**Long-range cargo and survey drone that takes off vertically**

**Who needs it**
- Survey firms, and operators who supply remote sites. They have no runway, and multicopters don't stay up long enough.
- The product is an unmanned fixed-wing aircraft that takes off and lands vertically.

**What it must do**
- Take-off mass 100 kg, of which 45 kg is fuel and payload. The heaviest single payload item is 20 kg.
- Four hours in the air with 20 kg of payload, at about 100 km/h.
- Three minutes of hovering in each flight, for take-off and landing together.
- Manoeuvres and gusts of 3.8 g, with a factor of 1.5 to failure.
- Landing on its own, on grass or gravel, with up to 2 g at touchdown.

**Size and handling**
- Span at most 5.7 m, to suit forest clearings.
- Taken apart for a van, no piece is larger than 3.2 × 0.9 × 1.05 m.
- Two people ready it for flight within 15 minutes, with hand tools.
- A stop control that can be reached from outside.

**Environment**
- Rain and splashing water to IPX4.
- Spilt fuel mustn't damage the aircraft or collect inside it.
- Petrol and mains charging are both available at the operators' bases.

**Volume and cost**
- 40 aircraft a year.
- Airframe parts at most €9,000 an aircraft, without propulsion, batteries and electronics. Tools at most €70,000.

**Our shop**
- We are a small aircraft builder with metal, wood, plastics and composites workshops. Regional suppliers cover machining, casting, moulding, forming, cutting, printing and electronics.

# The design

**Two flights in one: hovering and cruising**

Hovering at 100 kg takes 981 N, or 245 N from each of four rotors. Cruise is much easier. At a glide ratio of 8 the drag is 123 N, which at 28 m/s and a propeller efficiency of 0.65 needs 5.3 kW.

Four hours of that is 21 kWh, or more than 100 kg of cells at 200 Wh/kg. Petrol does it with about 11.5 kg at 0.55 kg/kWh. So a petrol engine flies the cruise, and batteries drive the lift rotors.

Tilting rotors would serve both flights, but every pivot would have to carry a rotor's full thrust, and one jammed pivot would lose the aircraft. I fix four lift rotors and add a pusher at the tail.

**Why two wings**

With one wing amidships, each lift motor would hang 689 mm ahead of or behind it. At a peak thrust of 450 N that bends the boom with 310 N m. With a wing near each end, the boom is a beam on two supports, and both its rotors at peak thrust give about 150 N m. The tandem layout wins.

The wings have about 2.4 m² together, which asks for a lift coefficient of 0.85 at 28 m/s. The span is 5.1 m.

Balance sets their shares. With 0.85 m² in front, 1.55 m² behind and a fifth of the rear wing's effect lost to downwash, the neutral point lies at (0.85 × 169 + 0.8 × 1.55 × 2,043) / 2.09 = 1,281 mm behind the nose. The engine pulls the centre of gravity aft, so all batteries go into the nose. I estimate 1,240 mm empty, and fuel and payload, centred in their bays, move it forward.

**Skins that the budget allows**

Carbon laminate would be lightest. But there are 26 skins, and at five hours each and €50 an hour, laying them costs €6,500 before any frame or spar. I form them from plastic sheet in hollow tools instead, and accept the mass.

- Skins round the fuel and its vents are PET, which petrol doesn't crack.
- Nose deck, rear sides, fin and boom shells are polycarbonate.
- Wings are ABS, 1.2 mm thick above, where flight compresses the skin, and 0.8 mm below.

Thin sheet buckles, so 2 mm plywood webs stand 44 mm apart in the inner rear wing. They leave 42 mm free, and the upper skin buckles at about 3.75 × (1.2/42)² = 0.31 % strain.

Frames, floors, keels and root ribs are laser-cut birch plywood. The other ribs are laser-cut aluminium. Neither needs tools, which suits 40 a year.

**Carrying the wings, and taking them off**

The spars are telescoped lengths of stock carbon tube. They plug into aluminium sleeves, tongues stop the panels turning, and two M6 screws lock each panel.

The rear wing is the harder case. Half its lift is about 250 N per g, acting 0.89 m outside the fuselage's root rib, so 223 N m per g. One bent tube of 42 × 5 mm carries this across. At 3.8 g it has 847 N m / 4,822 mm³ = 176 MPa. The factor of 1.5 sets its size: 5.7 g asks for 1,270 N m, and in alloy of least strength a tube of 40 × 4 mm yields fully at 1,250. This one bears (42³ − 32³)/6 × 240 MPa = 1,650 N m.

**Booms built round their motors**

A round tube would have to be cut open for each motor, and the front motor sits where bending is greatest. I use two aluminium webs, 1.5 mm thick and 28 mm apart, with the motor posts bolted and dowelled between them. A square carbon tube bonded inside keeps the webs from twisting. The 27 mm wide speed controllers stand in the same gap, each on its motor's plate, so they come out together.

The webs step down behind the front saddle with a radius of 20 mm. I estimate about 100 MPa there, still to be tested.

The rotors hang below the booms, so the boom stands in the slow inflow and not in the downwash. The booms lean 5° so that thrust helps in yaw.

**Force and torque at each drive**

- **Lift rotors, 1,016 mm across.** Hover needs 2.7 kW ideally and about 3.8 kW at 0.72 efficiency. At 3,000 rpm that is 12 N m, exactly the motor's rating. With 20 kg in the front bay and 16 kg of fuel, though, the front rotors carry 54 % and need about 13 N m each. Peak thrust needs about 22 N m, its peak rating. Two ball bearings and a retained shaft carry the thrust to the post.
- **Pusher.** The bought flat-four is rated at 17 N m, or 13 kW at 7,500 rpm, and peaks at 16 kW, against 5.3 kW in cruise. It sits on four rubber buffers, and aluminium strips spread their pull over the 9 mm firewall.
- **Elevators.** Full dynamic pressure at 50 m/s on 1,099 × 38 mm gives 1.2 N m about the hinge. Servo arm and horn are both 24 mm, so the servo sees the same, against 1.5 N m rated. Plain bushes in the ribs carry the hinge. Ailerons and rudder are shorter and use the same servo.
- **Throttle.** Its servo rides on the engine, so the buffers' travel doesn't move the butterfly.

**Keeping fuel away from current**

The moulded polyethylene tank and a small header tank hold 25 litres, about 18 kg. They lie between two closed bulkheads, and twelve 12 mm holes in the belly air and drain the bay. Cables between nose and rear pass below the tank in a closed PVC duct. The hose and the fuel system's own lead leave through grommets.

The lift supply is 89 V, on 25 mm² leads behind a 300 A fuse and a contactor. It passes through the rear wings to the booms. Plugs at the roots and booms mate as the parts go together. The stop button on the nose drops out contactor and ignition.

**Standing on the ground**

Two sprung legs and the lower fin make three feet. At 2 g each leg takes about 620 N, 0.295 m outside its bolts. That is 183 N m on 766 mm³, or 239 MPa. This is near the limit of 6061, so the 8 mm bow is 7075-T6.

**Assembly and service**

Frames are halved onto the keels, and tank, floors and equipment go in while all is open. Then the sides close round them, followed by legs, engine and fin shells. Wings and booms are built separately.

In the field, 14 screws hold four wing panels and two booms. The middle deck comes off with four screws for access to the fuel fittings, and the avionics tray leaves through the rear hatch.

**Check against the brief**

- **45 kg of fuel and payload at 100 kg: missed.** I estimate 61 kg empty plus 3 kg of leads, which leaves about 36 kg. Sheet skins are only part of the cause: some 8 m² at about 1.2 kg/m² weigh 10 kg, so carbon ones can't save the missing 9 kg. Question to the buyer: is 36 kg enough, or may the airframe cost more than €9,000, so that we can lighten frames and booms too?
- **20 kg item: to be tested.** The front bay's floor is rated at 22 kg at rest. At 3.8 g the item presses with 746 N, for which floor and tee nuts must be worked out.
- **Four hours with 20 kg: to be tested.** It needs about 11.5 kg of fuel if the glide ratio reaches 8. The total is then about 96 kg.
- **100 km/h: to be tested in flight.**
- **Three minutes of hover: to be tested.** 80 % of 16 Ah at 215 A lasts 3.6 minutes, which leaves little for climbing, and the front motors can run 8 % over their rating. Their heating over three minutes must be worked out, and may ask for larger motors.
- **3.8 g: to be tested.** The rear sleeve has 176 MPa against a least yield of 240. The wing's upper skin may wrinkle from about 1.5 g, so I must first work out whether the spars then hold alone.
- **Factor 1.5: to be tested.** The rear sleeve bears 1,650 N m even in alloy of least strength, and 5.7 g asks for 1,270.
- **2 g landing: to be tested.** The leg bow has 239 MPa against a yield of about 460. The fin's post takes the other 720 N, and its bending isn't worked out yet.
- **Span: met,** 5.1 m of 5.7 m.
- **Van size: met.** The fuselage is the largest piece, at 2.91 × 0.76 × 0.93 m of 3.2 × 0.9 × 1.05 m.
- **15 minutes: to be tested.** The lift rotors add 16 screws to the 14.
- **IPX4: to be tested.** The gap behind the rear hatch stays open as a vent, and the booms have air inlets underneath. If water gets in, both need baffles.
- **Fuel spills: to be tested.** PET skins, vents and closed bulkheads serve this. But the engine's hose runs between polycarbonate sides, which petrol cracks: they need a fuel-proof lining.
- **Stop control: met,** but it is only half a metre from the blades' circle. So the operator also gets a handset with a stop key. Over the aircraft's radio it makes the autopilot cut contactor and ignition from well outside the circle, but never in flight: from lift-off to touchdown the autopilot ignores it. This is still to be tried out.
- **40 a year and cost: not costed.** Formed sheet, laser-cut plates and stock tube serve both. Quotes must show whether parts stay within €9,000 and tools within €70,000.

One more trade-off and one open point remain. The tank is built in and can't be replaced without opening the fuselage. The blades pass about 235 mm above the ground, so the landing place must be clear. Grass and gravel are still to be tested: if they harm the blades, legs and fin must grow, and the van's height leaves 120 mm for that. The aircraft lands on its own, but someone must keep a roped-off circle free. A second key on the handset sends the aircraft away while it still flies on its wings. Once it hovers it can only wait, for about half a minute: 3.6 minutes of charge less the three it needs.

The model that follows doesn't have lighter frames and booms, the fuel-proof lining, or the handset and its functions in the autopilot. Next:

1. Try out the radio stop and the order to fly away. Release waits for both.
2. Get the buyer's answer before ordering skin tools. If the airframe may cost more, work out how skins, frames and booms can lose 9 kg together.

design.py (build123d, millimetres) builds the pieces and their assembly, and ends with product, the parts list, where each made piece names the folder of its shop programs. Its other words: bodies: what moves as one, the first standing still; joins: how the copies of a body hold; joints: a tree, each at 0 in the pose drawn; loops: pins that close a linkage; cables: drawn only; order: each copy with the way it comes from, and how far; show: about six seconds of the product at work; carries: the load of its use; yearly: how many are made in a year; spec: the ratings, loads, sizes and flows of such a product; drives: what moves each axis; tools: tool points with their payload; balances: it walks, flies, swims or balances. Part 1 of 5:

FILE: design.py
"""Tandem-wing VTOL drone of 100 kg: x toward the left wing tip, y aft from the nose, z up from the floor."""

import math
from bisect import bisect
from collections import defaultdict
from functools import cache
from itertools import accumulate

from build123d import *


# ---------------------------------------------------------------- skins
SHELL = 1  # wall of fuselage, hatches and fins
SKIN = {1: 1.2, -1: 0.8}  # wall of a wing's upper skin, which flight compresses, and of its lower one
BOOM_SKIN = 1
BOND = 0.08  # glue line between a skin and what it is bonded to
DRAFT = 1.5
PAST = 3  # a form runs so far past the line where it is trimmed
BLEND, BLEND_RUN_OUT = 16, 25  # radius where the fins meet the fuselage, and the angle at its edges
FAIRING_EDGE = 8
FLARE, FLARE_WIDTH = 18, 46  # a wing root swells so much as it runs into the fuselage
TAIL_EDGE = 36
EDGE_LAND = 0.6  # half the thickness of a trailing edge
TAPE_T, TAPE_W, TAPE_LAP = 0.3, 24, 8  # glass tape, laid in epoxy inside the seams; it reaches so far back from a leading edge

# fuselage: y, half width, belly, spine, fullness
HULL_LENGTH = 2566
HULL = [(0, 0, 484, 484, 2.1), (20, 46, 440, 520, 2.2), (70, 88, 405, 552, 2.3), (160, 131, 381, 588, 2.4), (300, 169, 364, 631, 2.5),
        (500, 194, 355, 676, 2.5), (800, 202, 352, 705, 2.5), (1100, 202, 353, 704, 2.5), (1400, 195, 356, 687, 2.5), (1700, 176, 362, 660, 2.5),
        (2000, 149, 372, 632, 2.5), (2300, 122, 383, 607, 2.5), (2580, 100, 392, 590, 2.5)]
SILL_Z = 568  # hatches and decks part from the sides here
FRONT_HATCH = (210, 1005)
REAR_HATCH = (1610, 2160)
HATCH_GAP = 1.2
SIDE_SEAM = REAR_HATCH[0]  # each side is formed in two lengths

# wings, in their chord plane: x, leading edge, crest, trailing edge, thickness
SHARE = {1: 0.64, -1: 0.36}  # of the thickness, above and below the chord plane
FRONT_Z, FRONT_INCIDENCE, FRONT_DIHEDRAL = 491, 3.5, -2.85
FRONT_SEAM = 242
FRONT_WING = [(110, 165, 440, 930, 150), (190, 182, 430, 850, 122), (250, 188, 400, 785, 94), (350, 182, 320, 575, 62), (450, 165, 262, 428, 45),
              (540, 144, 228, 385, 38), (780, 86, 156, 298, 34), (1032, 20, 78, 206, 32), (1340, -76, -22, 94, 28), (1620, -165, -115, -8, 24.5),
              (1660, -175, -127, -23, 23), (1690, -178, -133, -33, 21), (1715, -170, -130, -42, 17.5), (1735, -150, -118, -48, 13), (1755, -104, -88, -53, 6), (1765, -63, -60, -54, 2)]
# The rear wing is set a degree flatter than the front one, and has the chord that puts the neutral point behind the empty aircraft's centre of gravity
REAR_Z, REAR_INCIDENCE, REAR_DIHEDRAL = 484, 2.5, 0.9
REAR_PIVOT = 2010  # where its chord plane has that height
REAR_SEAM = 195
REAR_WING = [(90, 1700, 2010, 2420, 122), (150, 1750, 2005, 2360, 98), (230, 1808, 2000, 2322, 74), (330, 1862, 2005, 2300, 56), (480, 1899, 2025, 2290, 44),
             (700, 1927, 2050, 2288, 38), (1032, 1966, 2080, 2292, 36), (1400, 2004, 2112, 2297, 36), (1800, 2046, 2138, 2302, 32), (2300, 2099, 2170, 2308, 24),
             (2440, 2115, 2180, 2309, 19), (2500, 2137, 2190, 2309, 14), (2535, 2190, 2225, 2305, 8), (2550, 2260, 2270, 2295, 2)]
FRONT_PLANE = Pos(0, 0, FRONT_Z) * Rot(-FRONT_INCIDENCE, -FRONT_DIHEDRAL, 0)
REAR_PLANE = Pos(0, REAR_PIVOT, REAR_Z) * Rot(-REAR_INCIDENCE, -REAR_DIHEDRAL, 0) * Pos(0, -REAR_PIVOT, 0)

# fins: z, leading edge, crest, trailing edge, thickness
LENGTH, HEIGHT = 2905, 930
UPPER_FIN = [(575, 2175, 2390, 2552, 44), (620, 2195, 2400, 2562, 40), (690, 2245, 2415, 2580, 34), (745, 2312, 2432, 2597, 28), (800, 2376, 2462, 2616, 23),
             (850, 2440, 2508, 2640, 18), (890, 2512, 2562, 2662, 13), (915, 2598, 2624, 2679, 7), (HEIGHT, 2678, 2682, 2690, 2)]
DORSAL = [(1700, 26, 520, 640, 2), (1900, 46, 520, 650, 2), (2034, 46, 520, 661, 2), (2150, 38, 510, 680, 2), (2245, 26, 490, 706, 2), (2340, 13, 470, 745, 2)]  # the fin's fillet, rows as the fuselage's
SHOE, SHOE_Y, SHOE_HEIGHT = (198, 34), 2552, 12
LOWER_FIN = [(4, 2462, 2512, 2640, 24), (92, 2392, 2480, 2620, 28), (185, 2298, 2450, 2599, 32), (283, 2158, 2425, 2577, 35), (346, 2062, 2410, 2563, 38), (430, 1930, 2392, 2544, 44)]
UPPER_BLEND = [(2165, 32, 12), (2245, 24, 1), (2305, 18, 0), (2400, 20, 0), (2480, 13, 0), (2535, 4.5, 0), (2549, 2, 1), (2559, 0.5, 17)]  # y, the fin's half width, sunk
LOWER_BLEND = [(1970, -3, 12), (2040, 3, 2), (2110, 12, 0), (2250, 18, 0), (2400, 20, 0), (2480, 13, 0), (2535, 4.5, 0), (2549, 2, 1), (2559, 0.5, 17)]
FIN_PLANE = Plane((0, 0, 0), x_dir=(0, 0, 1), z_dir=(-1, 0, 0)).location

# control surfaces: one profile; each hinge by a point on it (along the span, aft), its sweep, and the cut-out's length
FLAP_NOSE, FLAP_CHORD = 7, 38  # nose radius, and hinge to trailing edge
COVE = 8  # the bay's front wall ahead of the hinge
HINGE_RISE = 2.5  # a wing's hinge above its chord plane
ELEVATOR_AT, ELEVATOR_SWEEP, ELEVATOR_SPAN = (525, 350), -20, 1215
AILERON_AT, AILERON_SWEEP, AILERON_SPAN = (1350, 2258), 0.7, 900
RUDDER_AT, RUDDER_SWEEP, RUDDER_SPAN = (358, 2521), 167.3, 400

# booms, leaning outboard at the foot so that the rotors help in yaw: y, half width, underside, top, fullness
BOOM_X, BOOM_Z, BOOM_CANT = 1032, 500, 5
BOOM = [(8, 0, 446, 446, 2.2), (20, 18, 428, 465, 2.4), (50, 26, 420, 475, 2.8), (110, 29, 416, 482, 3.2), (200, 29, 412, 491, 3.6), (280, 29, 404, 497, 4),
        (370, 29, 376, 501, 5), (480, 29, 358, 505, 5.5), (580, 29, 368, 508, 5.5), (700, 29, 408, 512, 4.5), (850, 29, 430, 516, 4), (1050, 29, 442, 518, 3.6),
        (1250, 29, 446, 516, 3.4), (1450, 29, 443, 510, 3.4), (1630, 29, 433, 504, 3.4), (1760, 29, 414, 501, 3.8), (1870, 29, 398, 500, 4.4), (1950, 29, 406, 502, 4.2),
        (2020, 27, 436, 510, 3.4), (2080, 21, 474, 514, 2.8), (2130, 8, 494, 510, 2.2)]
BOOM_SHELL = (280, 1240, 1950)  # front end, splice, rear end; nose and tail are pieces of their own
BAND_WIDTH, BAND = 100, 0.4  # the tape round the splice
FRONT_MOTOR, REAR_MOTOR = (490, 338), (1868, 380)  # y, and z of the boss's mouth
BOSS_D, BOSS_HEIGHT, BOSS_BLEND = 140, 88, 8
BOOM_PLANE = Pos(BOOM_X, 0, BOOM_Z) * Rot(0, -BOOM_CANT, 0) * Pos(0, 0, -BOOM_Z)


STANDING, HANGING = (Align.CENTER, Align.CENTER, Align.MIN), (Align.CENTER, Align.CENTER, Align.MAX)
UP, DOWN, LEFT, RIGHT, AFT, AHEAD = (Vector(v) for v in ((0, 0, 1), (0, 0, -1), (1, 0, 0), (-1, 0, 0), (0, 1, 0), (0, -1, 0)))
CROSSWISE, FLIP = Plane.YZ.location, Rot(180, 0, 0)


def sin(degrees):
    return math.sin(math.radians(degrees))


def cos(degrees):
    return math.cos(math.radians(degrees))


def tan(degrees):
    return math.tan(math.radians(degrees))


def toward(at, way):
    """A place whose z points that way."""
    return Plane(at, z_dir=way).location


def spot(place, x=0, y=0, z=0):
    return (place * Pos(x, y, z)).position


def axis_of(place, x=0, y=0, z=1):
    return spot(place, x, y, z) - place.position


def mirrored(place, symmetry="X"):
    """The place of the right-hand twin, for a piece that is symmetric along that axis of its own (or mirrored along its x)."""
    at, x, z = (Vector(-v.X, v.Y, v.Z) for v in (place.position, axis_of(place, 1, 0, 0), axis_of(place)))
    return Plane(at, x_dir=-x if symmetry == "X" else x, z_dir=-z if symmetry == "Z" else z).location


def patch(x0, x1, y0, y1):
    return Face(Wire.make_polygon([(min(x0, x1), min(y0, y1)), (max(x0, x1), min(y0, y1)), (max(x0, x1), max(y0, y1)), (min(x0, x1), max(y0, y1))]))


def between(rows, x, scale=float):
    """The row at x, on curves that pass through the given rows and never overshoot them."""
    knots = [scale(r[0]) for r in rows]
    k = min(max(bisect(knots, scale(x)) - 1, 0), len(rows) - 2)
    step = knots[k + 1] - knots[k]
    t = (scale(x) - knots[k]) / step

    def slope(j, i):
        sides = [(knots[n + 1] - knots[n], (rows[n + 1][i] - rows[n][i]) / (knots[n + 1] - knots[n])) for n in (j - 1, j) if 0 <= n < len(rows) - 1]
        (g, p), (h, q) = sides[0], sides[-1]
        return 3 * (g + h) / ((2 * h + g) / p + (h + 2 * g) / q) if p * q > 0 else 0

    return [(1 + 2 * t) * (1 - t) ** 2 * rows[k][i] + t * t * (3 - 2 * t) * rows[k + 1][i] + step * t * (1 - t) * ((1 - t) * slope(k, i) - t * slope(k + 1, i))
            for i in range(1, len(rows[0]))]


def block(x0, x1, y0, y1, z0, z1):
    return Solid.make_box(abs(x1 - x0), abs(y1 - y0), abs(z1 - z0), Plane((min(x0, x1), min(y0, y1), min(z0, z1))))


def closed(points, *corners):
    """A curve through the points, closed by straight lines over the corners."""
    back = [points[-1], *corners, points[0]]
    lines = [Edge.make_line(a, b) for a, b in zip(back, back[1:])]
    return Wire([*lines[1:], Edge.make_spline(points, parameters=list(range(len(points)))), lines[0]])


def hull_point(rows, y, angle, depth=0.0):
    """A point of the fuselage or a boom at y, from the belly (-90) over the left flank to the spine (90), and depth under the skin."""
    def outside(y, angle):
        half, low, high, n = between(rows, y, lambda v: math.sqrt(max(v - rows[0][0], 0)))
        c, s = cos(angle), sin(angle)
        r = (abs(c) ** n + abs(s) ** n) ** (-1 / n)
        return Vector(half * r * c, y, (low + high) / 2 + ((high - low) / 2 - half * r * abs(c) * tan(DRAFT)) * r * s)

    point = outside(y, angle)
    if not depth:
        return point
    round_it = outside(y, angle + 0.1) - outside(y, angle - 0.1)
    out = Vector(round_it.Z, 0, -round_it.X).normalized()
    return point - out * depth * math.hypot(1, (outside(y + 0.05, angle) - point).dot(out) / 0.05)


@cache
def hull(name, wall=0.0, y0=None, y1=None, part="left"):
    """The fuselage or a boom, wall under its outside: its left half (which reaches past the middle), its top, or all of it."""
    rows = {"fuselage": HULL, "dorsal": DORSAL, "boom": BOOM}[name]
    nose, y1, wires = rows[0][0], y1 or rows[-1][0], []
    first, last = math.sqrt(y0 - nose if y0 else 0.4), math.sqrt(y1 - nose)
    count = max(round((last - first) * 1.1), round((y1 - (y0 or y1)) / (22 if name == "boom" else 45)), 8)
    for k in sorted([*range(count + 1), *(count - end for end in (0.2, 0.5, 1.5)), *(0.2, 0.5, 1.5) * bool(y0)]):  # closer toward a cut end
        y = nose + (first + (last - first) * k / count) ** 2
        blunt = 0 if y0 else wall / (1 + (y - nose) / 12)  # the room starts one wall behind the nose
        ring = lambda angles: [hull_point(rows, y, a, wall - blunt * (1 - 0.5 * (y - nose) / (y - nose + 12))) + Vector(0, blunt, 0) for a in angles]
        if part == "left":
            points, past = [p - Vector(0.1, 0, 0) for p in ring(range(-90, 91, 9))], Vector(PAST + 1 + wall, 0, 0.15)
            wires.append(closed(points, points[-1] - Vector(past.X, 0, -past.Z), points[0] - past))
        elif part == "top":
            wires.append(closed(ring([a - 9 * bool(wall) * (90 - a) / 90 for a in range(0, 181, 9)])))
        else:
            wires.append(Wire([Edge.make_spline(ring(range(-90, 270, 10)), periodic=True, parameters=list(range(37)))]))
    return Solid.make_loft(wires)


def foil_height(rows, x, y, share):
    """How high a wing or fin stands over its chord plane at x, y."""
    lead, crest, trail, thick = between(rows, x)
    u = 0.3 * max(y - lead, 0) / (crest - lead) if y < crest else 0.3 + 0.7 * (y - crest) / (trail - crest)
    return share * thick * (2.969 * math.sqrt(u) - 1.26 * u - 3.516 * u**2 + 2.843 * u**3 - 1.036 * u**4) + EDGE_LAND * u**2  # NACA four-digit


def foil_point(rows, x, part, share, depth=0.0):
    """(y, height) at x, part of the way from the leading edge (0) to the trailing edge (1), and depth under the skin."""
    def outside(x, part):
        lead, _, trail, _ = between(rows, x)
        y = lead + (trail - lead) * (1 - math.cos(2.6 * part)) / (1 - math.cos(2.6))
        return y, foil_height(rows, x, y, share)

    (y, z), over = outside(x, part), x
    for _ in range(3 if depth else 0):
        (y, z), (y1, z1), (y2, z2) = outside(over, part), outside(over - 0.05, part), outside(over, part + 1e-4)
        out = ((y - y1) * (z2 - z) - (z - z1) * (y2 - y), 0.05 * (z - z2), 0.05 * (y2 - y))
        step = [depth * v / math.hypot(*out) for v in out]
        y, z, over = y - step[1], z - step[2], min(x + step[0], rows[-1][0])
    return y, z


def run_out(height, inside, outside):
    """Where a height falls to nothing, between two places."""
    for _ in range(22):
        middle = (inside + outside) / 2
        inside, outside = (middle, outside) if height(middle) > 0 else (inside, middle)
    return inside


def foil_line(rows, x, share, depth=0.0, count=18):
    """Points from the leading to the trailing edge, as far as they lie over the chord plane."""
    height = lambda part: foil_point(rows, x, part, share, depth)[1]
    first, last = (run_out(lambda p: height(p) - least, 0.45, end) for end, least in ((0, 0.2), (1, 0.02)))
    return [(y, max(h, 0.2)) for y, h in (foil_point(rows, x, first + (last - first) * k / count, share, depth) for k in range(count + 1))]


def stations(x0, x1, count):
    return [x0 + (x1 - x0) * (0.04 * k / count + 0.48 * (1 - math.cos(k * math.pi / count))) for k in range(count + 1)]


def half_foil(rows, x0, side, share, wall=0.0, count=72):
    """What lies on one side of the chord plane from x0 to the tip, with a skirt past the plane. The room in it ends where the skin meets the plane."""
    wires, skirt, places = [], -side * (PAST + 3 + wall), stations(x0, rows[-1][0], count)
    if wall:
        end = run_out(lambda x: foil_point(rows, x, 0.45, share, wall)[1] - 0.6, x0, rows[-1][0])
        places = [x0 - wall, *(x for x in places[1:] if x < end - 1.2), end]
    for x in places:
        points = [Vector(x, y, side * h) for y, h in foil_line(rows, x, share, wall)]
        wires.append(closed(points, Vector(x, points[-1].Y + 0.15, skirt), Vector(x, points[0].Y - 0.15, skirt)))
    return Solid.make_loft(wires)


def normals(ring):
    """Outward directions along a closed ring of points that runs aft over the top."""
    ways = [(b - p).normalized() / (b - p).length + (p - a).normalized() / (p - a).length for a, p, b in zip(ring[-1:] + ring, ring, ring[1:] + ring[:1])]
    return [Vector(0, -w.Z, w.Y).normalized() for w in ways]


def root_ring(which, x):
    """A wing's section near its root, where the trailing edge is rounded and the skin flares into the fuselage."""
    rows, _, plane, *_ = WINGS[which]
    last = run_out(lambda p: sum(foil_point(rows, x, p, share)[1] for share in SHARE.values()) - FAIRING_EDGE, 0.45, 1)
    parts = [last * k / 20 for k in range(20)] + [last * k for k in (0.975, 0.991, 1)]
    over, under = ([Vector(x, y, side * h) for y, h in (foil_point(rows, x, p, share) for p in parts)] for side, share in SHARE.items())
    middle, reach = (over[-1] + under[-1]) / 2, (over[-1] - under[-1]) / 2
    tail = [middle + reach * math.cos(a) + Vector(0, FAIRING_EDGE * 0.6 * math.sin(a), 0) for a in (0.8, math.pi / 2, math.pi - 0.8)]
    ring, flared = under[8:0:-1] + over + tail + under[:8:-1], []
    for point, out in zip(ring, normals(ring)):
        at = (plane * Pos(point + out * FLARE / 2)).position
        u = min(max(0.5 - (at.X - hull_x(at.Y, at.Z)) / FLARE_WIDTH, 0), 1)
        flared.append(point + out * FLARE * u * u * (3 - 2 * u))
    return flared


def root_fairing(which, x0, x1, wall=0.0):
    """A wing's root, carried into the fuselage."""
    wires, ring, count = [], root_ring(which, x1), 20 if which == "front" else 18
    steps = [0, *accumulate((b - a).length for a, b in zip(ring, ring[1:] + ring[:1]))]
    for k in range(count + 1):
        x = x0 + (x1 - x0) * k / count + wall * ((k == count) - (k == 0))
        ring = root_ring(which, x)
        ring = [p - out * wall * math.hypot(1, (q - p).dot(out) / 0.1) for p, q, out in zip(ring, root_ring(which, x + 0.1), normals(ring))]
        wires.append(Wire([Edge.make_spline(ring, periodic=True, parameters=steps)]))
    return Solid.make_loft(wires).moved(WINGS[which][2])


def hinge_frame(at, sweep, rise):
    return Pos(*at, rise) * Rot(0, 0, sweep)


ELEVATOR_LINE = hinge_frame(ELEVATOR_AT, ELEVATOR_SWEEP, HINGE_RISE)
AILERON_LINE = hinge_frame(AILERON_AT, AILERON_SWEEP, HINGE_RISE)
RUDDER_LINE = hinge_frame(RUDDER_AT, RUDDER_SWEEP, 0) * Rot(180, 0, 0)


def cut_out(rows, line, span, side, share, wall=0.0):
    """The bay of a control surface in half a skin, which rolls down into it."""
    first, last = (foil_height(rows, *tuple((line * Pos(s, -3 * COVE)).position)[:2], share) + 1 for s in (0, span))
    radius = first + PAST
    with BuildPart() as bay:
        with BuildSketch(Plane.XY.offset(-10 * side)):
            with Locations((span / 2, 80 - COVE)):
                RectangleRounded(span + 2 * radius - 2, 158 + 2 * radius, radius + 2)
        extrude(amount=50 * side)
        with BuildSketch(Plane.XY.offset(-PAST * side), mode=Mode.PRIVATE) as rim:
            with Locations((span / 2, 80 - COVE)):
                RectangleRounded(span + 2 * radius, 160 + 2 * radius, radius + 3)
        path = rim.sketch.wire()
        with BuildSketch(Plane(path @ 0, x_dir=(0, 0, -side), z_dir=path % 0)):
            Circle(radius - wall)
        sweep(path=path, mode=Mode.SUBTRACT)
    return bay.part.moved(line * Pos(0, 0, -line.position.Z) * Rot(0, side * math.degrees((first - last) / span), 0))


def hull_x(y, z):
    """The fuselage's half width at y, z."""
    half, low, high, n = between(HULL, y, math.sqrt)
    return half * max(1 - abs((2 * z - low - high) / (high - low)) ** n, 0) ** (1 / n)


def hull_z(x, y, up):
    """The height of the fuselage's spine (up 1) or belly (-1) at x, y."""
    return hull_point(HULL, y, up * run_out(lambda a: hull_point(HULL, y, up * a).X - abs(x), 0, 90)).Z


def fin_blend(rows, up, wall=0.0):
    """The fillet between the left half of a fin and the fuselage."""
    wires, reach = [], BLEND * cos(BLEND_RUN_OUT)
    for y in stations(rows[0][0] + wall, rows[-1][0] - wall, 24):
        half, sunk = between(rows, y)
        sunk += wall * (math.hypot(1, between(rows, y + 1)[1] - sunk) - 1)
        centre = Vector(half + reach, y, hull_z(max(half, 0) + reach / 2, y, up) + up * (reach - sunk))
        arc = [centre - Vector(math.cos(a), 0, up * math.sin(a)) * (BLEND + wall) for a in (0.05, 0.4, 0.8, 1.2, 1.55)]
        deep = arc[-1].Z - up * 12
        wires.append(closed(arc, Vector(arc[-1].X - 4, y, deep), Vector(-12 - wall, y, deep), Vector(-12 - wall, y, arc[0].Z + up)))
    return Solid.make_loft(wires)


WINGS = {"front": (FRONT_WING, FRONT_SEAM, FRONT_PLANE, ELEVATOR_LINE, ELEVATOR_SPAN), "rear": (REAR_WING, REAR_SEAM, REAR_PLANE, AILERON_LINE, AILERON_SPAN)}


@cache
def wing_form(which, side, wall=0.0):
    """Half a left wing panel as its tool forms it; side: 1 above the chord plane, -1 below."""
    rows, seam, _, line, span = WINGS[which]
    with BuildPart() as form:
        add(half_foil(rows, seam - 10, side, SHARE[side], wall))
        add(cut_out(rows, line, span, side, SHARE[side], wall), mode=Mode.SUBTRACT)
    return form.part


def behind_tail(wall=0.0):
    """What lies behind the tail's end wall, which has draft and a round edge."""
    wires, start = [], HULL_LENGTH - TAIL_EDGE * cos(BLEND_RUN_OUT)
    for a in (-14, 6, 25, 45, 65, 80):
        turn = math.radians(max(a, BLEND_RUN_OUT))
        back = TAIL_EDGE * math.radians(max(BLEND_RUN_OUT - a, 0))
        y = start + (TAIL_EDGE - wall) * math.sin(turn) - back * math.cos(turn)
        depth = TAIL_EDGE * cos(BLEND_RUN_OUT) - (TAIL_EDGE - wall) * math.cos(turn) - back * math.sin(turn)
        ring = [hull_point(HULL, start, angle, depth) for angle in range(-90, 270, 10)]
        wires.append(Wire([Edge.make_spline([Vector(p.X, y - p.X * tan(DRAFT), p.Z) for p in ring], periodic=True, parameters=list(range(37)))]))
    with BuildPart() as kept:
        add(Solid.make_loft(wires))
        split(bisect_by=Plane((0, HULL_LENGTH - wall, 0), z_dir=(-tan(DRAFT), -1, 0)))
    with BuildPart() as rest:
        add(block(-30, 150, start + 2, HULL_LENGTH + 60, 340, 640))
        add(kept.part, mode=Mode.SUBTRACT)
    return rest.part


@cache
def side_form(which, wall=0.0):
    """The front or rear length of the fuselage's left side, with its wing root; the rear one has half the lower fin."""
    rows, seam, *_ = WINGS[which]
    with BuildPart() as form:
        if which == "front":
            add(hull("fuselage", wall, None, SIDE_SEAM + 8 + wall))
        else:
            add(hull("fuselage", wall, SIDE_SEAM - 8 - wall))
            with BuildPart(mode=Mode.PRIVATE) as fin:
                add(half_foil(LOWER_FIN, LOWER_FIN[0][0], -1, 0.5, wall, 16))
                add(cut_out(LOWER_FIN, RUDDER_LINE, RUDDER_SPAN, 1, 0.5, wall), mode=Mode.SUBTRACT)
            add(behind_tail(wall), mode=Mode.SUBTRACT)
            add(fin.part.moved(FIN_PLANE))
            add(fin_blend(LOWER_BLEND, -1, wall))
        add(root_fairing(which, rows[0][0], seam + 14, wall))
    return form.part


@cache
def fin_form(wall=0.0):
    """The left half of the tail deck and the upper fin."""
    with BuildPart() as form:
        add(hull("fuselage", wall, REAR_HATCH[1] - 10 - wall))
        add(behind_tail(wall), mode=Mode.SUBTRACT)
        add(hull("dorsal", wall, REAR_HATCH[1] - 8 - wall, DORSAL[-1][0] - wall))
        add(half_foil(UPPER_FIN, UPPER_FIN[0][0], -1, 0.5, wall, 32).moved(FIN_PLANE))
        add(fin_blend(UPPER_BLEND, 1, wall))
    return form.part


@cache
def deck_form(y0, y1, wall=0.0):
    """The top of the fuselage between y0 and y1; the rear hatch carries the fin's fillet."""
    with BuildPart() as form:
        add(hull("fuselage", wall, y0 - 8 - wall, y1 + 8 + wall, "top"))
        if y0 > REAR_HATCH[0]:
            add(hull("dorsal", wall, 1760 + wall, y1 + 6 + wall, "top"))
    return form.part


def boss(y, z, wall=0.0):
    """The dome of a boom over a lift motor."""
    with BuildPart() as dome:
        with BuildSketch(Plane.YZ):
            Ellipse(BOSS_D / 2 - wall, BOSS_HEIGHT - wall)
            with Locations((0, -12 - wall)):
                Rectangle(200, 200, align=(Align.MIN, Align.MIN), mode=Mode.INTERSECT)
        revolve(axis=Axis.Z, revolution_arc=360)
    return dome.part.moved(Pos(0, y, z) * Rot(0, 0, 90))


@cache
def boom_form(rear, wall=0.0):
    """The left half of a boom's front or rear length."""
    with BuildPart() as form:
        add(hull("boom", wall, BOOM_SHELL[rear] - 8 - wall, BOOM_SHELL[rear + 1] + 8 + wall))
        add(boss(*(FRONT_MOTOR, REAR_MOTOR)[rear], wall))
        add(block(-PAST - 0.5 - wall / 4, BOSS_D, 0, LENGTH, 0, HEIGHT), mode=Mode.INTERSECT)
        dome, skin = form.faces().filter_by(GeomType.REVOLUTION), form.faces().sort_by(lambda f: f.area * (f.geom_type == GeomType.BSPLINE))[-1]
        fillet([e for e in dome.edges() if any(e.is_same(other) for other in skin.edges())], BOSS_BLEND + wall)
    return form.part


def shell(form, wall, keep):
    """A thin skin: the form's outside and the room's, joined by a rim where both are trimmed."""
    outer, inner = (form(t) & keep for t in (0.0, wall))
    faces = [*outer.faces(), *inner.faces()]
    for side in keep.faces():
        rims, mouths = (part.faces().filter_by(lambda f: f.geom_type == GeomType.PLANE and side.is_inside(f.center(), 1e-4)) for part in (outer, inner))
        faces = [f for f in faces if f not in rims + mouths] + [f for rim in rims for f in (rim.cut(*mouths).faces() if mouths else [rim])]
    return Solid(Shell(faces))


def drilled(part, holes):
    """holes: (where the drill starts, with z along its way; diameter; depth)."""
    with BuildPart() as piece:
        add(part)
        if holes:
            add([Solid.make_cylinder(d / 2, depth, Plane(place)) for place, d, depth in holes], mode=Mode.SUBTRACT)
    return piece.part


def other_hand(part):
    with BuildPart() as piece:
        add(mirror(part, Plane.YZ, mode=Mode.PRIVATE))
    return piece.part


# ---------------------------------------------------------------- inside the fuselage
CLEAR = {3: 3.4, 4: 4.5, 5: 5.5, 6: 6.6}  # clearance holes for metric screws, ISO 273
PLY_T, HEAVY_PLY_T, THICK_PLY_T, PLAY = 4, 6, 9, 0.1  # and the play between edges
SLOT_PLAY = 0.3  # a slot is so much wider than the sheet that it takes; plywood is bought sanded to 0.1, and its glue faces stay bare
FLOOR_Z, FLOOR_HALF = 415, 125  # underside and half width of the floors
DECK_Z = FLOOR_Z + PLY_T
BATTERY_FLOOR_HALF = 140
KEEL_X, KEEL_T, FRAME_WEB = 42, PLY_T, 30
KEEL_TOPS = {"front": 500, "rear": 525}  # between the frames that carry a wing
RAIL_W, HOOP_WEB = 20, 16  # sill and hatch rails, hatch hoops
SEAL_T, SEAL_SQUEEZED, SEAL_W = 4, 2.7, 10
HATCH_RAIL_TOP = SILL_Z + SEAL_SQUEEZED + PLY_T
STAY_Z, STAY_W = 470, 40  # holds the top of the lower fin's post
# front face, thickness, lower edge of the opening, closed at the top, the wing that it carries
FRAMES = {"Nose frame": (207, 9, 552, True, "front"), "Front wing frame": (494, 9, 522, False, "front"), "Battery frame": (858, 4, None, False, None),
          "Hatch frame": (1002, 6, FLOOR_Z - 1, True, None), "Tank frame": (1456, 4, None, False, None), "Seam frame": (1607, 6, FLOOR_Z, True, None),
          "Rear wing frame": (1950, 9, 528, False, "rear"), "Bridge frame": (2195, 6, 528, True, "rear"), "Fin frame": (2376, 4, STAY_Z + THICK_PLY_T, True, None),
          "Firewall": (2524, 9, None, True, None)}
# The fuel bay lies between two closed bulkheads. Each is carried on above the sills by a wall in the hatch or deck over it
BULKHEADS = {"front": "Battery frame", "middle": "Tank frame"}
BEFORE, BEHIND = ({name: y + thick * (k > 0) + k * SLOT_PLAY / 2 for name, (y, thick, *_) in FRAMES.items()} for k in (-1, 1))
# front and rear edge, underside, half width, thickness
FLOORS = {"Battery floor": (BEHIND["Nose frame"], BEFORE["Front wing frame"], KEEL_TOPS["front"], BATTERY_FLOOR_HALF, PLY_T),
          "Front bay floor": (BEHIND["Front wing frame"], BEFORE["Battery frame"], FLOOR_Z, FLOOR_HALF, PLY_T),
          "Tank floor": (BEHIND["Battery frame"], BEFORE["Tank frame"], FLOOR_Z, FLOOR_HALF, PLY_T),
          "Middle bay floor": (BEHIND["Hatch frame"], 1436, SILL_Z, 163, PLY_T),
          "Avionics tray": (BEHIND["Tank frame"] + 0.5, 1640, FLOOR_Z, 80, PLY_T),
          "Rear bay floor": (1648, BEFORE["Rear wing frame"], FLOOR_Z, FLOOR_HALF, PLY_T),
          "Ignition shelf": (2030, 2140, KEEL_TOPS["rear"], 50, PLY_T),
          "Tail floor": (BEHIND["Fin frame"], BEFORE["Firewall"], FLOOR_Z, 50, THICK_PLY_T)}
TRAY_BLOCK = (16, 24, 12)
TRAY_SCREWS = [(KEEL_X + (KEEL_T + TRAY_BLOCK[0]) / 2, y) for y in (1475, 1632)]
TIE_DOWNS = {"Front bay floor": (105, (650, 830)), "Middle bay floor": (152, (1090, 1270))}  # M4 tee nuts, for a payload or strap eyes
TEE_NUT = (5.5, 15, 1)  # barrel, flange and its thickness
SILL_TABS, SILL_TAB = (1040, 1180, 1330), (146, 50)  # carry the middle bay's floor: their inner edge and length
# where a hatch's end is sealed across: the hatch, the frame that carries the ledge, and the ledge's front face
CROSS_SEALS = {"Nose": ("front", "Nose frame", BEHIND["Nose frame"]), "Latch": ("front", "Hatch frame", BEFORE["Hatch frame"] - PLY_T), "Seam": ("rear", "Seam frame", BEHIND["Seam frame"]),
               "Deck front": ("middle", "Hatch frame", BEHIND["Hatch frame"]), "Deck rear": ("middle", "Seam frame", BEFORE["Seam frame"] - PLY_T)}
# the middle deck lifts off; screws from the two hatches' openings pass these frames into its hoops: the hoop's front face, and the way to the screw's head
DECK_HOOPS = {"Hatch frame": ("Deck front", BEHIND["Hatch frame"] + PLY_T + PLAY, -1), "Seam frame": ("Deck rear", BEFORE["Seam frame"] - 2 * PLY_T - PLAY, 1)}
DECK_SCREW_ANGLE, DECK_SCREW_DEPTH, DECK_GAP = 35, 22, 0.3
DRAINS, DRAIN_D = [(24, 830), (24, 1490)], 6  # let rain out of the bays before and behind the fuel
VENTS, VENT_D = [(24, y) for y in (880, 900, 920, 1395, 1415, 1435)], 12  # air the fuel bay at its lowest points, and let spilt fuel out
HATCHES = {"front": (FRONT_HATCH, "Nose frame", (500, 960)), "rear": (REAR_HATCH, "Seam frame", (1700,))}  # the frame that its tongues hook under, and its hoops
DUCT_Z, DUCT = 394, (60, 22)  # the way of the cables between the keels
DUCT_RISES = {"Rear wing frame": 4, "Bridge frame": 12}  # it climbs with the belly, clear of the bilge holes
CONDUIT_WALL, CONDUIT_CORNER, CONDUIT_ENDS = 1, 2, (FRAMES["Battery frame"][0] - 1, sum(FRAMES["Tank frame"][:2]) + 1)  # a closed duct takes them through the fuel bay
GROMMET_AT, GROMMET_D = (105, 440), 10  # in the rear bulkhead: the fuel hose on the left, the valve's and sender's lead on the right
FIN_SPAR_TOP = 770
# lightening holes
WEB_HOLES, WEB_HOLE_D = [(x, 462) for x in (-88, 0, 88)], 52  # in the frames that carry a wing
KEEL_EYE, KEEL_EYE_D = (462, 428), 16  # for an elevator servo's lead
KEEL_WINDOW_AT, KEEL_WINDOW = (2115, 468), (100, 52)
KEEL_SLOTS, KEEL_SLOT = [(y, 388) for y in (1100, 1210, 1365, 1525, 1700, 1850)], (76, 22)
FLOOR_WINDOW_PITCH, FLOOR_WINDOW, PLATE_WINDOW = (85, 130), (54, 104, 20), (60, 54, 12)  # in the tank's floor and the leg plate
LATCH_Y, LATCH_Z, LATCH_PAD = 984, 558, 3
LATCH_SCREWS, HOOK_AT, CATCH_SCREWS = ((-46, 0), (-54, 0)), 16.5, ((24.5, -5.5), (24.5, 5.5))
HATCH_SCREW = (60, 2150)
PITOT_Z, PITOT_D, PITOT_TIP = 533, 6, 0
ANTENNA_Y, ANTENNA_END, GNSS_Y = 1772, 198, 1503
STOP_BUTTON = (105, 505)

TANK, TANK_Y, TANK_CORNER, TANK_EDGE, TANK_WALL = (330, 570, 146), 1150, 40, 25, 3  # 25 litres with the header tank
TANK_ROOM = 4  # round the tank, for its moulding tolerance and swelling
FILLER_Y, FILLER_D, NECK_D, NECK_HEIGHT = 1385, 50, 44, 26
PICKUP, SENDER, CLUNK_AT, BARB_Z = (60, 1366), (0, 1150), (0, 1200), 14  # the clunk lies near the middle of the floor, and follows the fuel on its hose
# All packs lie in the nose, against the front wing's frame, where they balance the engine
BATTERY, BATTERY_Z, BATTERY_END = (190, 114, 96), KEEL_TOPS["front"] + PLY_T, FRAMES["Front wing frame"][0] - 0.5  # 12S 16 Ah
BATTERY_YS = [BATTERY_END - k * BATTERY[1] for k in (1.5, 0.5)]  # one behind the other, each under a strap
BATTERY_TERMINAL = (16, 20, 20)  # two on a pack's top, whose leads leave aft
BATTERY_STOP = (80, 16)  # keeps the lift packs from sliding forward
SMALL_BATTERY = (45, 150, 66)  # 6S2P of 21700 cells; one stands on each side of the rear lift pack, under its strap
SMALL_BATTERY_X = (BATTERY[0] + SMALL_BATTERY[0]) / 2
STRAP_W, STRAP_T, TANK_STRAPS = 25, 1.2, (940, 1290)
BOARD, BOARD_T, BOARD_HOLES, BOARD_AT, BOARD_POST = (90, 130), 1.6, (80, 120), (-28, 1560), 10
BOARD_CORNER, BOARD_HOLE_D = 3, 3.2
BOARD_PLUGS = {"battery 1": (27, -57), "battery 2": (10, -57), "stop": (-8, -57), "coil": (-24, -57), "autopilot": (38, 20), "radio": (39, -6), "payload": (39, -24), "ignition": (-39, 40),
               "fuel": (-39, 23), **{f"servo {k + 1}": (-27.5 + 11 * k, 54) for k in range(6)}}
AUTOPILOT, AUTOPILOT_AT, DAMPER = (44, 94, 30), (50, 1552), (14, 14, 6)
LUG_T, LUG_REACH = 3, 6
# units that are screwed to a floor by two lugs: floor, x, y, turn, width, length, height
UNITS = {"Contactor": ("Front bay floor", 88, 555, 0, 58, 58, 62), "Main fuse": ("Front bay floor", 0, 521, 90, 28, 90, 30), "Arming socket": ("Front bay floor", -88, 555, 0, 44, 56, 44),
         "Precharge relay": ("Front bay floor", 0, 551, 90, 26, 48, 22), "Payload socket": ("Front bay floor", -85, 614, 90, 24, 36, 22),
         "Header tank": ("Middle bay floor", -92, 1390, 0, 96, 62, 70), "Fuel valve": ("Middle bay floor", 112, 1390, 0, 26, 40, 32),
         "Distribution block": ("Rear bay floor", 0, 1885, 90, 56, 100, 20), "Radio": ("Rear bay floor", -85, 1720, 0, 50, 80, 20),
         "Ignition module": ("Ignition shelf", 24, 2085, 0, 34, 70, 22)}
FUEL_UNITS = ("Header tank", "Fuel valve")
# holes in the floors, for cables, a strap's buckle and lightness: x, y, width, length
FLOOR_HOLES = {"Battery floor": [(26, 232, 14, 16), (0, 380, 56, 170)], "Front bay floor": [(0, 595, 56, 52), (0, 740, 56, 160)],
               "Middle bay floor": [(0, 1290, 60, 50), (0, 1130, 200, 190), (0, FILLER_Y + 4, 70, 74), (*PICKUP, 26, 26)],
               "Avionics tray": [(0, 1463, 56, 42)], "Rear bay floor": [(0, 1800, 56, 90)], "Tail floor": [(10, 2445, 22, 20)]}
SOCKET_D = 26  # a socket spanner reaches the leg's nuts through the batteries' floor

LEG_T, LEG_BEND, LEG_ANGLE, LEG_FLAT, LEG_TOP = 8, 48, 54, 70, 361.5
LEG_ROOT, LEG_TOE, FOOT_WALL = (250, 335), (245, 315), 2  # front and rear edge
LEG_LENGTH = (LEG_TOP - LEG_T - LEG_BEND * (1 - cos(LEG_ANGLE)) - FOOT_WALL) / sin(LEG_ANGLE)
LEG = Pos(LEG_FLAT, 0, LEG_TOP - LEG_T - LEG_BEND) * Rot(0, LEG_ANGLE, 0) * Pos(0, 0, LEG_BEND)  # x down the leg, z through it
LEG_BOLTS = [(x, y) for x in (58, -58) for y in (268, 318)]
# Four screws of class 10.9 draw the bow over spacers to an aluminium plate, which is bonded into slots half-way up both keels
LEG_PLATE_Z, LEG_PLATE_T, LEG_PLATE_HALF, LEG_PLATE_ENDS, LEG_SPACER_D = 425, 6, 72, (238, 348), 24

# ---------------------------------------------------------------- inside the wings and the lower fin
# The spars are telescoped lengths of stock carbon tube (E 120 GPa, 650 MPa)
# They bear 5.7 g (3.8 g x 1.5) with the full load
SPAR_RISE, FIT = 4, 0.1  # a spar's axis above the chord plane, and the play of pins and tubes
SPAR_PLAY, SPAR_LEAD_IN = 0.2, 0.6  # a tube is ground so much under the measured bore that takes it
SPAR_LINES = {"front": Pos(262, 328, SPAR_RISE) * Rot(0, 0, -18), "rear": Pos(213, 2008, SPAR_RISE) * Rot(0, 0, 3), "fin": RUDDER_LINE * Pos(0, -95, 0)}
# diameter, wall, and both ends along the spar's line
SPARS = {"front": {"Front main spar": (30, 3, -240, 420), "Front middle spar": (24, 4, 300, 1000), "Front outer spar": (16, 1, 900, 1452)},
         "rear": {"Rear root spar": (32, 2, -180, 455), "Rear main spar": (28, 3, -180, 1000), "Rear middle spar": (22, 3, 880, 1420), "Rear outer spar": (16, 3, 1320, 1602)},
         "fin": {"Fin post": (18, 2, -150, 339)}}
FIN_POST = SPARS["fin"]["Fin post"]  # it bears a touchdown of 1 m/s, twice the autopilot's
TIP_SPAR, TIP_SPAR_AT = (14, 2, 222, 900), -140  # carries the outer rear wing; it lies along the aileron's hinge, so far ahead of it
# The front sleeves are mitred at the stub ribs. The rear one runs from stub rib to stub rib, bent in the middle, and takes the wing's moment across
SLEEVES, SLEEVE_BEND = {"front": (35, 2.5, -250, -19), "rear": (42, 5, None, -18.5)}, 200
# Plywood webs, halved into the ribs, set their station and angle, and are bonded to both skins, which they keep from buckling
# each web: its wing, the line that it follows, how far aft of that, and its ends
WING_WEB_T = 2
WING_WEBS = {"Front nose web": ("front", SPAR_LINES["front"], -24, 10, 1460), "Rear nose web": ("rear", SPAR_LINES["rear"], -22, 10, 790), "Rear crest web": ("rear", SPAR_LINES["rear"], -22, 846, 1600),
             "Rear middle web": ("rear", SPAR_LINES["rear"], 22, 10, 1350), "Rear aft web": ("rear", SPAR_LINES["rear"], 66, 10, 1105), "Rear inner web": ("rear", SPAR_LINES["rear"], 110, 10, 1105),
             "Rear trailing web": ("rear", SPAR_LINES["rear"], 154, 40, 1105), "Rear outer web": ("rear", AILERON_LINE, -42, 68, 900), "Rear tip web": ("rear", AILERON_LINE, -115, 20, 900)}
ROOT_EYE, SERVO_EYE, WEB_EYE_D = (60, 26), (1050, SPAR_RISE), 10  # the aileron servo's lead crosses the webs beside the spar, and those before the servo
WEB_EYES = {"Rear nose web": ROOT_EYE, "Rear middle web": ROOT_EYE, "Rear aft web": SERVO_EYE, "Rear inner web": SERVO_EYE}
SKIN_STARTS = {("front", 1): 242.6, ("front", -1): 244.5, ("rear", 1): 196.2, ("rear", -1): 196.2}  # where each skin leaves the fuselage's wing root
ROOT_RIBS = {"front": 246.6, "rear": 198.3}  # middle of the panel's root rib
ROOT_RIB_T, ROOT_GAP = PLY_T, 0.3
STUB_RIBS = {which: x - (ROOT_RIB_T + THICK_PLY_T) / 2 - ROOT_GAP for which, x in ROOT_RIBS.items()}
EAR_LENGTH, EAR_SHARE, TAB_SHARE = 100, 0.7, 0.5  # a frame's ear in the wing root; its depth and its tab's, of the wing's thickness
LOCKS = {"front": [(262, 328, 35), (262, 427, 35)], "rear": [(213, 2010, 36), (213, 2165, 12)]}  # the locking screws, and the top of their tongues
TONGUE_W, TONGUE_T, LOCK_PLATE_T, ACCESS_D = 20, 6, 3, 14
LOCK_HEAD = (32, 8)  # tongues and lock plates bear on their ribs with a head
ROOT_PLUGS = {"front": (390, 16), "rear": (1912, 34)}  # y and diameter
RIB_SLOT_PITCH, RIB_SLOT = 44, 30
RIB_T, NECK_W, NECK_HOLE, EYE_D = 2, 4.6, 5.5, 14
# along the hinge: plain ribs, and ribs that carry the hinge (the first has the servo)
RIBS = {"front": ((-120, 250, 890), (8, 500, 584, 1207)), "rear": ((-950, -680, -410, 230), (8, 452, 892)), "fin": ((), (8, 322))}
FOILS = {"front": (FRONT_WING, FRONT_PLANE, ELEVATOR_LINE, SHARE, SKIN), "rear": (REAR_WING, REAR_PLANE, AILERON_LINE, SHARE, SKIN),
         "fin": (LOWER_FIN, FIN_PLANE, RUDDER_LINE, {1: 0.5, -1: 0.5}, {1: SHELL, -1: SHELL})}
TORQUE_D, BUSH = 8, (10, 5.5, 15, 1)  # flanged plain bush 8 x 10 x 5.5, flange 15 x 1
HORN_AT, HORN_T, ARM, LINK = 12.7, 5, 24, 60  # horn's middle along the hinge; length of horn and servo arm; pushrod
PANELS = {"front": [("Inner elevator", 15.8, 481.4), ("Outer elevator", 586.8, 617.4)], "rear": [("Aileron", 15.8, 433), ("Aileron", 456.2, 433)], "fin": [("Rudder", 15.6, 303.8)]}
FLAP_BORE, FLAP_PIN, FLAP_PINS = 8.3, (3, 14), (-20, 20)  # a panel is pinned to its tube at its middle, so that its ends can grow with the heat
SERVO, SERVO_OFFSET, SERVO_HOLES, SERVO_LUG, SERVO_TOP, ARM_FACE = (36, 15, 30), 8, 42, 2, 2.5, 6.2  # wing servo
SERVICE_AT, SERVICE_D = (33, -53), 50  # a servo comes out through this hole in the skin
COVER_T, COVER_D, COVER_FLAT, COVER_PAD = 1, 56, 16, (9, 7)
COVER_SCREWS = [(31 * cos(a), 31 * sin(a)) for a in (40, -40)]
HORN_PIN_HOLE, FLAP_PIN_HOLE = 1.98, 2.98  # reamed 0.02 under the pin
ARM_HOLE, PIVOT_D, PIVOT_LENGTH = 22, 4, 6  # shoulder screw 4 x 6, M3

# ---------------------------------------------------------------- inside the booms
WEB_GAP, WEB_T = 28, 1.5
WINDOWS, WINDOW_LENGTH, WINDOW_RIM = range(726, 1740, 84), 64, 14  # in the webs, where the tube steadies them
WEB_STEP, WEB_STEP_RADIUS = 298, 20  # behind the saddle a web steps down to the boom's belly
SEAT = Pos(0, 111, 461) * Rot(-5, 0, 0)  # the saddle's top, at the front screw
SEAT_SCREWS, SADDLE_END, JOINT_GAP = ((0, 9), (92, 22)), 275, 1.2  # each screw along the seat, and the height of its head
SADDLE_POCKET, SADDLE_WALL = 106, 3  # the saddle is hollow behind its rear nut, from there along the seat, and open aft
NOSE_BLOCK, NOSE_BOLTS = ((-10, 0), (135, 0), (135, 22), (50, 22), (12, 9), (-10, 9)), ((64, 11), (122, 11))
PYLON_Z, PYLON_START, TAIL_SCREW_Y, TAIL_SCREW_Z, BOOM_PLUG_Y = 480, 1956, 2024, 498, 1992

LIMITER_D, LIMITER_FLANGE = 12, (18, 1.5)  # the tail screw clamps a sleeve in the wing, and the boom hangs on its flange
TAIL_BLOCK, TAIL_BOLTS = ((2007, PYLON_Z), (2007, 446), (2022, 446), (2043, 458), (2043, PYLON_Z)), ((2013.5, 456), (2013.5, 472))
MOTOR_D, MOTOR_HEIGHT, MOTOR_PCD, HUB_PCD, HUB_T, SPIGOT_D = 135, 52, 80, 30, 12, 10
MOTOR_PLATE_T, POST, POST_SCREW, POST_ARM = 8, (46, 53), 17, (54, 16)  # the arm reaches so far ahead, and is so deep
POST_BOLTS, POST_DOWELS = ((0, 33), (-34, 53)), ((4, 53), (-46, 53))  # the dowels set the thrust's axis, and take the rotor's tilting moment
DOWEL, DOWEL_HOLES = (4, 32), {"post": 3.98, "web": 4.02}  # reamed
ESC, ESC_Y, ESC_SCREW = (27, 36, 84), 44, 19  # a speed controller stands on its motor's plate and comes out with it
BOOM_TUBE, BOOM_TUBE_Z = (1, 600, 1836), 466  # a square carbon tube is bonded between the webs, and keeps them from twisting and tipping: wall and ends
# Each motor's fan draws air through these holes in the boom's underside, between the webs and through its controller's fins
INLETS, INLET_X, INLET_D = {"front": range(596, 660, 15), "rear": range(1960, 2010, 12)}, 7.5, 10
ANCHOR = (9, 35, 16, 2)  # flanged steel sleeve nut M6: barrel, length, flange and its thickness
BOOM_PLUG, BOOM_PLUG_DEPTH = (27, 17), 11
BOOM_HOLE_D = 11.5
# rotor blades: radius, chord, pitch angle, thickness, lead
LIFT_BLADE = [(20, 40, 0, 11, 0), (70, 52, 16, 10, 0), (130, 86, 19, 8, -8), (190, 96, 16, 7, -10), (290, 80, 11, 5, -5), (400, 56, 8, 3.5, 0), (482, 38, 7, 2.5, 0), (508, 14, 7, 1.5, -8)]
PUSHER_BLADE = [(22, 44, 0, 26, 0), (60, 42, 28, 20, 0), (130, 52, 26, 13, 0), (200, 56, 18, 10, 0), (280, 48, 13, 7, 0), (350, 30, 10.5, 4, 0), (381, 10, 9.5, 2, -3)]
ROTOR_ANGLES = {(1, 0): 54, (1, 1): -35, (-1, 0): 45, (-1, 1): 100}  # (hand, rear): as parked

# ---------------------------------------------------------------- engine
ENGINE_Z = 500
MOUNTS, BUFFER_Y, BUFFER = (42, 44), 2570, (25, 20, 18)  # rubber buffer 25 x 20, M6 stud 18 long
ENGINE_PLATE_T, ENGINE_BOLTS, STANDOFF_D = 5, 24, 16
BACKING_W, BACKING_T, BACKING_END = 20, 3, 16  # strips on both faces of the firewall spread the engine screws' pull
ENGINE = Pos(0, BUFFER_Y + BUFFER[1] + ENGINE_PLATE_T, ENGINE_Z)
CYLINDERS, CYLINDER_D, HEAD_X, CARB_Y, CARB_DROP = (45, 121), 72, 118, 83, 84
CRANK_NOSE, SPINNER_SEAT, FUEL_INLET = 68, 55, (10, 50, -52)
EXHAUST_X, EXHAUST_DROP = 76, 38
PROPELLER_Y, PROPELLER_HUB, PROPELLER_PCD, PROPELLER_ANGLE, WASHER_T = 205, 28, 36, 5, 3
THROTTLE_SWING, THROTTLE_X, THROTTLE_Z = 75, -19, 428
HOSE_HOLE, LEAD_HOLE = (22, 450, 14), (66, ENGINE_Z, 18)  # through firewall and tail: hose and signal leads on the left; ignition leads on each side
# the throttle's servo rides on the engine, so that the buffers' travel doesn't move the butterfly
THROTTLE_SERVO = Plane((THROTTLE_X + ARM_FACE, ENGINE.position.Y + CARB_Y - LINK, THROTTLE_Z), x_dir=AFT, z_dir=RIGHT).location
BRACKET, BRACKET_SCREW = (60, 30, 6), 10.5
BRACKET_SEATS = [THROTTLE_SERVO * toward((LINK - CARB_Y, k * BRACKET_SCREW, -BRACKET[2] / 2), RIGHT) for k in (1, -1)]  # on its front edge


# ---------------------------------------------------------------- skins, with their holes
def inside_x(y, z, depth=SHELL + 1.5 * BOND):
    """The half width at y, z, so deep under the fuselage's skin."""
    return hull_point(HULL, y, run_out(lambda a: z - hull_point(HULL, y, a, depth).Z, -90, 90), depth).X - 0.1


def inside_z(x, y, up, depth=SHELL + 1.5 * BOND):
    return hull_point(HULL, y, up * run_out(lambda a: hull_point(HULL, y, up * a, depth).X - x, 0, 90), depth).Z


def on_hull(y, z):
    """A place on the left of the fuselage, with z outward and x upward."""
    at, higher, behind = (Vector(inside_x(b, c, 0) + 0.1, b, c) for b, c in ((y, z), (y, z + 0.5), (y + 0.5, z)))
    return Plane(at, x_dir=higher - at, z_dir=(behind - at).cross(higher - at)).location


def inward(place, d, before=4, depth=10):
    """A hole through a skin, drilled against the place's z."""
    return place * Pos(0, 0, before) * FLIP, d, depth


def other_holes(holes):
    return [(mirrored(place), d, depth) for place, d, depth in holes]


LATCH = on_hull(LATCH_Y, LATCH_Z) * Pos(0, 0, LATCH_PAD)
HATCH_SCREW_AT = on_hull(HATCH_SCREW[1], hull_z(*HATCH_SCREW, 1))
STOP_AT = on_hull(*STOP_BUTTON)
FILLER_AT, GNSS_AT = (Pos(0, y, hull_z(0, y, 1)) * Rot(-math.degrees((hull_z(0, y - 10, 1) - hull_z(0, y + 10, 1)) / 20), 0, 0) for y in (FILLER_Y, GNSS_Y))
ANTENNA_AT = toward((0, ANTENNA_Y, hull_z(0, ANTENNA_Y, -1) - 0.3), DOWN)
PILOT = 2.4  # for the 2.9 tapping screws


def neck_holes(which):
    return [inward(FOILS[which][2] * toward((s, -COVE, 0), AFT), NECK_HOLE, 3, 10) for s in RIBS[which][1]]


def arm_hole(which):
    """Where the servo's arm passes through the skin."""
    return inward(FOILS[which][2] * toward((HORN_AT + 1, -LINK, -14), DOWN), ARM_HOLE, 10, 18)


def under_side(which, s, u):
    """The outside of the skin that a servo's arm passes, at s along the hinge and u aft of it."""
    rows, _, line, shares, _ = FOILS[which]
    at = spot(line, s, u)
    return Vector(at.X, at.Y, -axis_of(line).Z * foil_height(rows, at.X, at.Y, shares[-1]))


@cache
def cover_place(which):
    """The seat of a servo's cover, with x along the hinge and z outward."""
    s, u = SERVICE_AT
    along, aft = under_side(which, s + 25, u) - under_side(which, s - 15, u), under_side(which, s, u + 20) - under_side(which, s, u - 20)
    out, middle = aft.cross(along).normalized(), under_side(which, s, u)
    proud = max((under_side(which, s + i, u + j) - middle).dot(out) for i in range(-16, 30, 5) for j in range(-20, 21, 5))
    return Plane(middle + out * proud, x_dir=along, z_dir=out).location


def cover_screws(which):
    """Where the cover's screws pass the skin, square to it."""
    places = []
    for s, u in ((SERVICE_AT[0] + x, SERVICE_AT[1] - y) for x, y in COVER_SCREWS):
        along, aft = under_side(which, s + 2, u) - under_side(which, s - 2, u), under_side(which, s, u + 2) - under_side(which, s, u - 2)
        places.append(Plane(under_side(which, s, u), x_dir=along, z_dir=aft.cross(along)).location)
    return places


def servo_holes(which):
    return [arm_hole(which), inward(cover_place(which), SERVICE_D, 1, 6), *(inward(place, PILOT, 1, 6) for place in cover_screws(which))]


def in_wing(which, place):
    """A place of the left boom, as its wing sees it."""
    return WINGS[which][2].inverse() * BOOM_PLANE * place


def wing_holes(which, side):
    if side < 0:
        pylon = [inward(in_wing(which, toward((0, y, PYLON_Z + 4), DOWN)), d, 4, 18) for y, d in ((TAIL_SCREW_Y, LIMITER_D), (BOOM_PLUG_Y, BOOM_PLUG[0] + 1))]
        return [*servo_holes(which), *pylon * (which == "rear")]
    locks = [inward(Pos(x, y, foil_height(WINGS[which][0], x, y, SHARE[1])), ACCESS_D, 6, 14) for x, y, _ in LOCKS[which]]
    boom = inward(in_wing(which, SEAT * Pos(0, 0, -10)), ANCHOR[0] + 3, 5, 11) if which == "front" else inward(in_wing(which, Pos(0, TAIL_SCREW_Y, 525)), ACCESS_D, 5, 13)
    return [*locks, boom, *neck_holes(which)]


def side_holes(which, hand):
    if which == "front":
        belly = [inward(toward((x, y, hull_z(x, y, -1)), DOWN), d) for places, d in ((DRAINS, DRAIN_D), (VENTS, VENT_D)) for x, y in places]
        holes = [(Plane((0, 25, PITOT_Z), x_dir=RIGHT, z_dir=AFT).location, PITOT_D, 45), *(inward(LATCH * Pos(x, y), CLEAR[3], 0, 14) for x, y in LATCH_SCREWS),
                 *((Pos(x, y, LEG_TOP - 2), LEG_SPACER_D + 0.5, 30) for x, y in LEG_BOLTS if x > 0), *belly]
        return holes if hand > 0 else other_holes([*holes, inward(STOP_AT, 16)])
    in_fin = lambda holes: [(FIN_PLANE * place, d, depth) for place, d, depth in holes]
    ends = [*((MOUNTS[0], ENGINE_Z + k * MOUNTS[1], STANDOFF_D + 1) for k in (1, -1)), LEAD_HOLE, *[HOSE_HOLE] * (hand > 0)]
    holes = [inward(ANTENNA_AT, 8), *in_fin(neck_holes("fin")), *(inward(toward((x, HULL_LENGTH, z), AFT), d, 3, 16) for x, z, d in ends)]
    return holes if hand > 0 else other_holes(holes) + in_fin(servo_holes("fin"))


def inlet_holes(which):
    under = lambda y: between(BOOM, y)[1]
    return [inward(toward((INLET_X, y, under(y)), (0, under(y + 0.5) - under(y - 0.5), -1)), INLET_D) for y in INLETS[which]]


def boom_holes(rear):
    y = (FRONT_MOTOR, REAR_MOTOR)[rear][0]
    return [*(inward(Pos(0, y + k * POST_SCREW, between(BOOM, y)[2]), BOOM_HOLE_D) for k in (1, -1)), *inlet_holes("front") * (not rear)]


CATCH_HOLES = [inward(LATCH * Pos(x, y), PILOT, 0, 14) for x, y in CATCH_SCREWS]
DECKS = {"Nose deck": (60, FRONT_HATCH[0], SILL_Z + BOND, []),
         "Front hatch": (FRONT_HATCH[0] + HATCH_GAP, FRONT_HATCH[1] - HATCH_GAP, SILL_Z + HATCH_GAP, CATCH_HOLES + other_holes(CATCH_HOLES)),
         "Middle deck": (FRONT_HATCH[1], REAR_HATCH[0], SILL_Z + DECK_GAP, [inward(FILLER_AT, FILLER_D), inward(GNSS_AT, 12)]),
         "Rear hatch": (REAR_HATCH[0] + HATCH_GAP, REAR_HATCH[1] - 2 * HATCH_GAP, SILL_Z + HATCH_GAP, [inward(HATCH_SCREW_AT, CLEAR[4]), *other_holes([inward(HATCH_SCREW_AT, CLEAR[4])])])}


@cache
def side_shell(which):
    y0, y1 = (-10, SIDE_SEAM - BOND) if which == "front" else (SIDE_SEAM + BOND, LENGTH)
    return shell(lambda t: side_form(which, t), SHELL, block(BOND, WINGS[which][1], y0, y1, SHOE_HEIGHT + BOND, SILL_Z - BOND))


def deck(name):
    y0, y1, z, holes = DECKS[name]
    return drilled(shell(lambda t: deck_form(y0, y1, t), SHELL, block(-300, 300, y0, y1, z, HEIGHT)), holes)


def wing_skin(which, side):
    return drilled(shell(lambda t: wing_form(which, side, t), SKIN[side], block(SKIN_STARTS[which, side], 3000, -500, 3000, BOND * side, 200 * side)), wing_holes(which, side))


def boom_half(rear):
    keep = block(BOND, BOSS_D, BOOM_SHELL[rear] + BOND, BOOM_SHELL[rear + 1] - BOND, (FRONT_MOTOR, REAR_MOTOR)[rear][1], 600)
    return drilled(shell(lambda t: boom_form(rear, t), BOOM_SKIN, keep), boom_holes(rear))


@cache
def make_left_front_side():
    return drilled(side_shell("front"), side_holes("front", 1))


@cache
def make_right_front_side():
    return drilled(other_hand(side_shell("front")), side_holes("front", -1))


@cache
def make_left_rear_side():
    return drilled(side_shell("rear"), side_holes("rear", 1))


@cache
def make_right_rear_side():
    return drilled(other_hand(side_shell("rear")), side_holes("rear", -1))


@cache
def make_left_fin_shell():
    return drilled(shell(fin_form, SHELL, block(BOND, 200, REAR_HATCH[1], LENGTH, SILL_Z + BOND, HEIGHT + 50)), [])


@cache
def make_right_fin_shell():
    return other_hand(make_left_fin_shell())


@cache
def make_nose_deck():
    return deck("Nose deck")


@cache
def make_front_hatch():
    return deck("Front hatch")


@cache
def make_middle_deck():
    return deck("Middle deck")


@cache
def make_rear_hatch():
    return deck("Rear hatch")


@cache
def make_left_front_upper_skin():
    return wing_skin("front", 1)


@cache
def make_right_front_upper_skin():
    return other_hand(make_left_front_upper_skin())


@cache
def make_left_front_lower_skin():
    return wing_skin("front", -1)


@cache
def make_right_front_lower_skin():
    return other_hand(make_left_front_lower_skin())


@cache
def make_left_rear_upper_skin():
    return wing_skin("rear", 1)


@cache
def make_right_rear_upper_skin():
    return other_hand(make_left_rear_upper_skin())


@cache
def make_left_rear_lower_skin():
    return wing_skin("rear", -1)


@cache
def make_right_rear_lower_skin():
    return other_hand(make_left_rear_lower_skin())


@cache
def make_left_front_boom_half():
    return boom_half(0)


@cache
def make_right_front_boom_half():
    return other_hand(make_left_front_boom_half())


@cache
def make_left_rear_boom_half():
    return boom_half(1)


@cache
def make_right_rear_boom_half():
    return other_hand(make_left_rear_boom_half())


def tape_section(outer, inner):
    return Wire([Edge.make_spline(outer, parameters=list(range(len(outer)))), Edge.make_line(outer[-1], inner[-1]),
                 Edge.make_spline(inner[::-1], parameters=list(range(len(inner)))), Edge.make_line(inner[0], outer[0])])
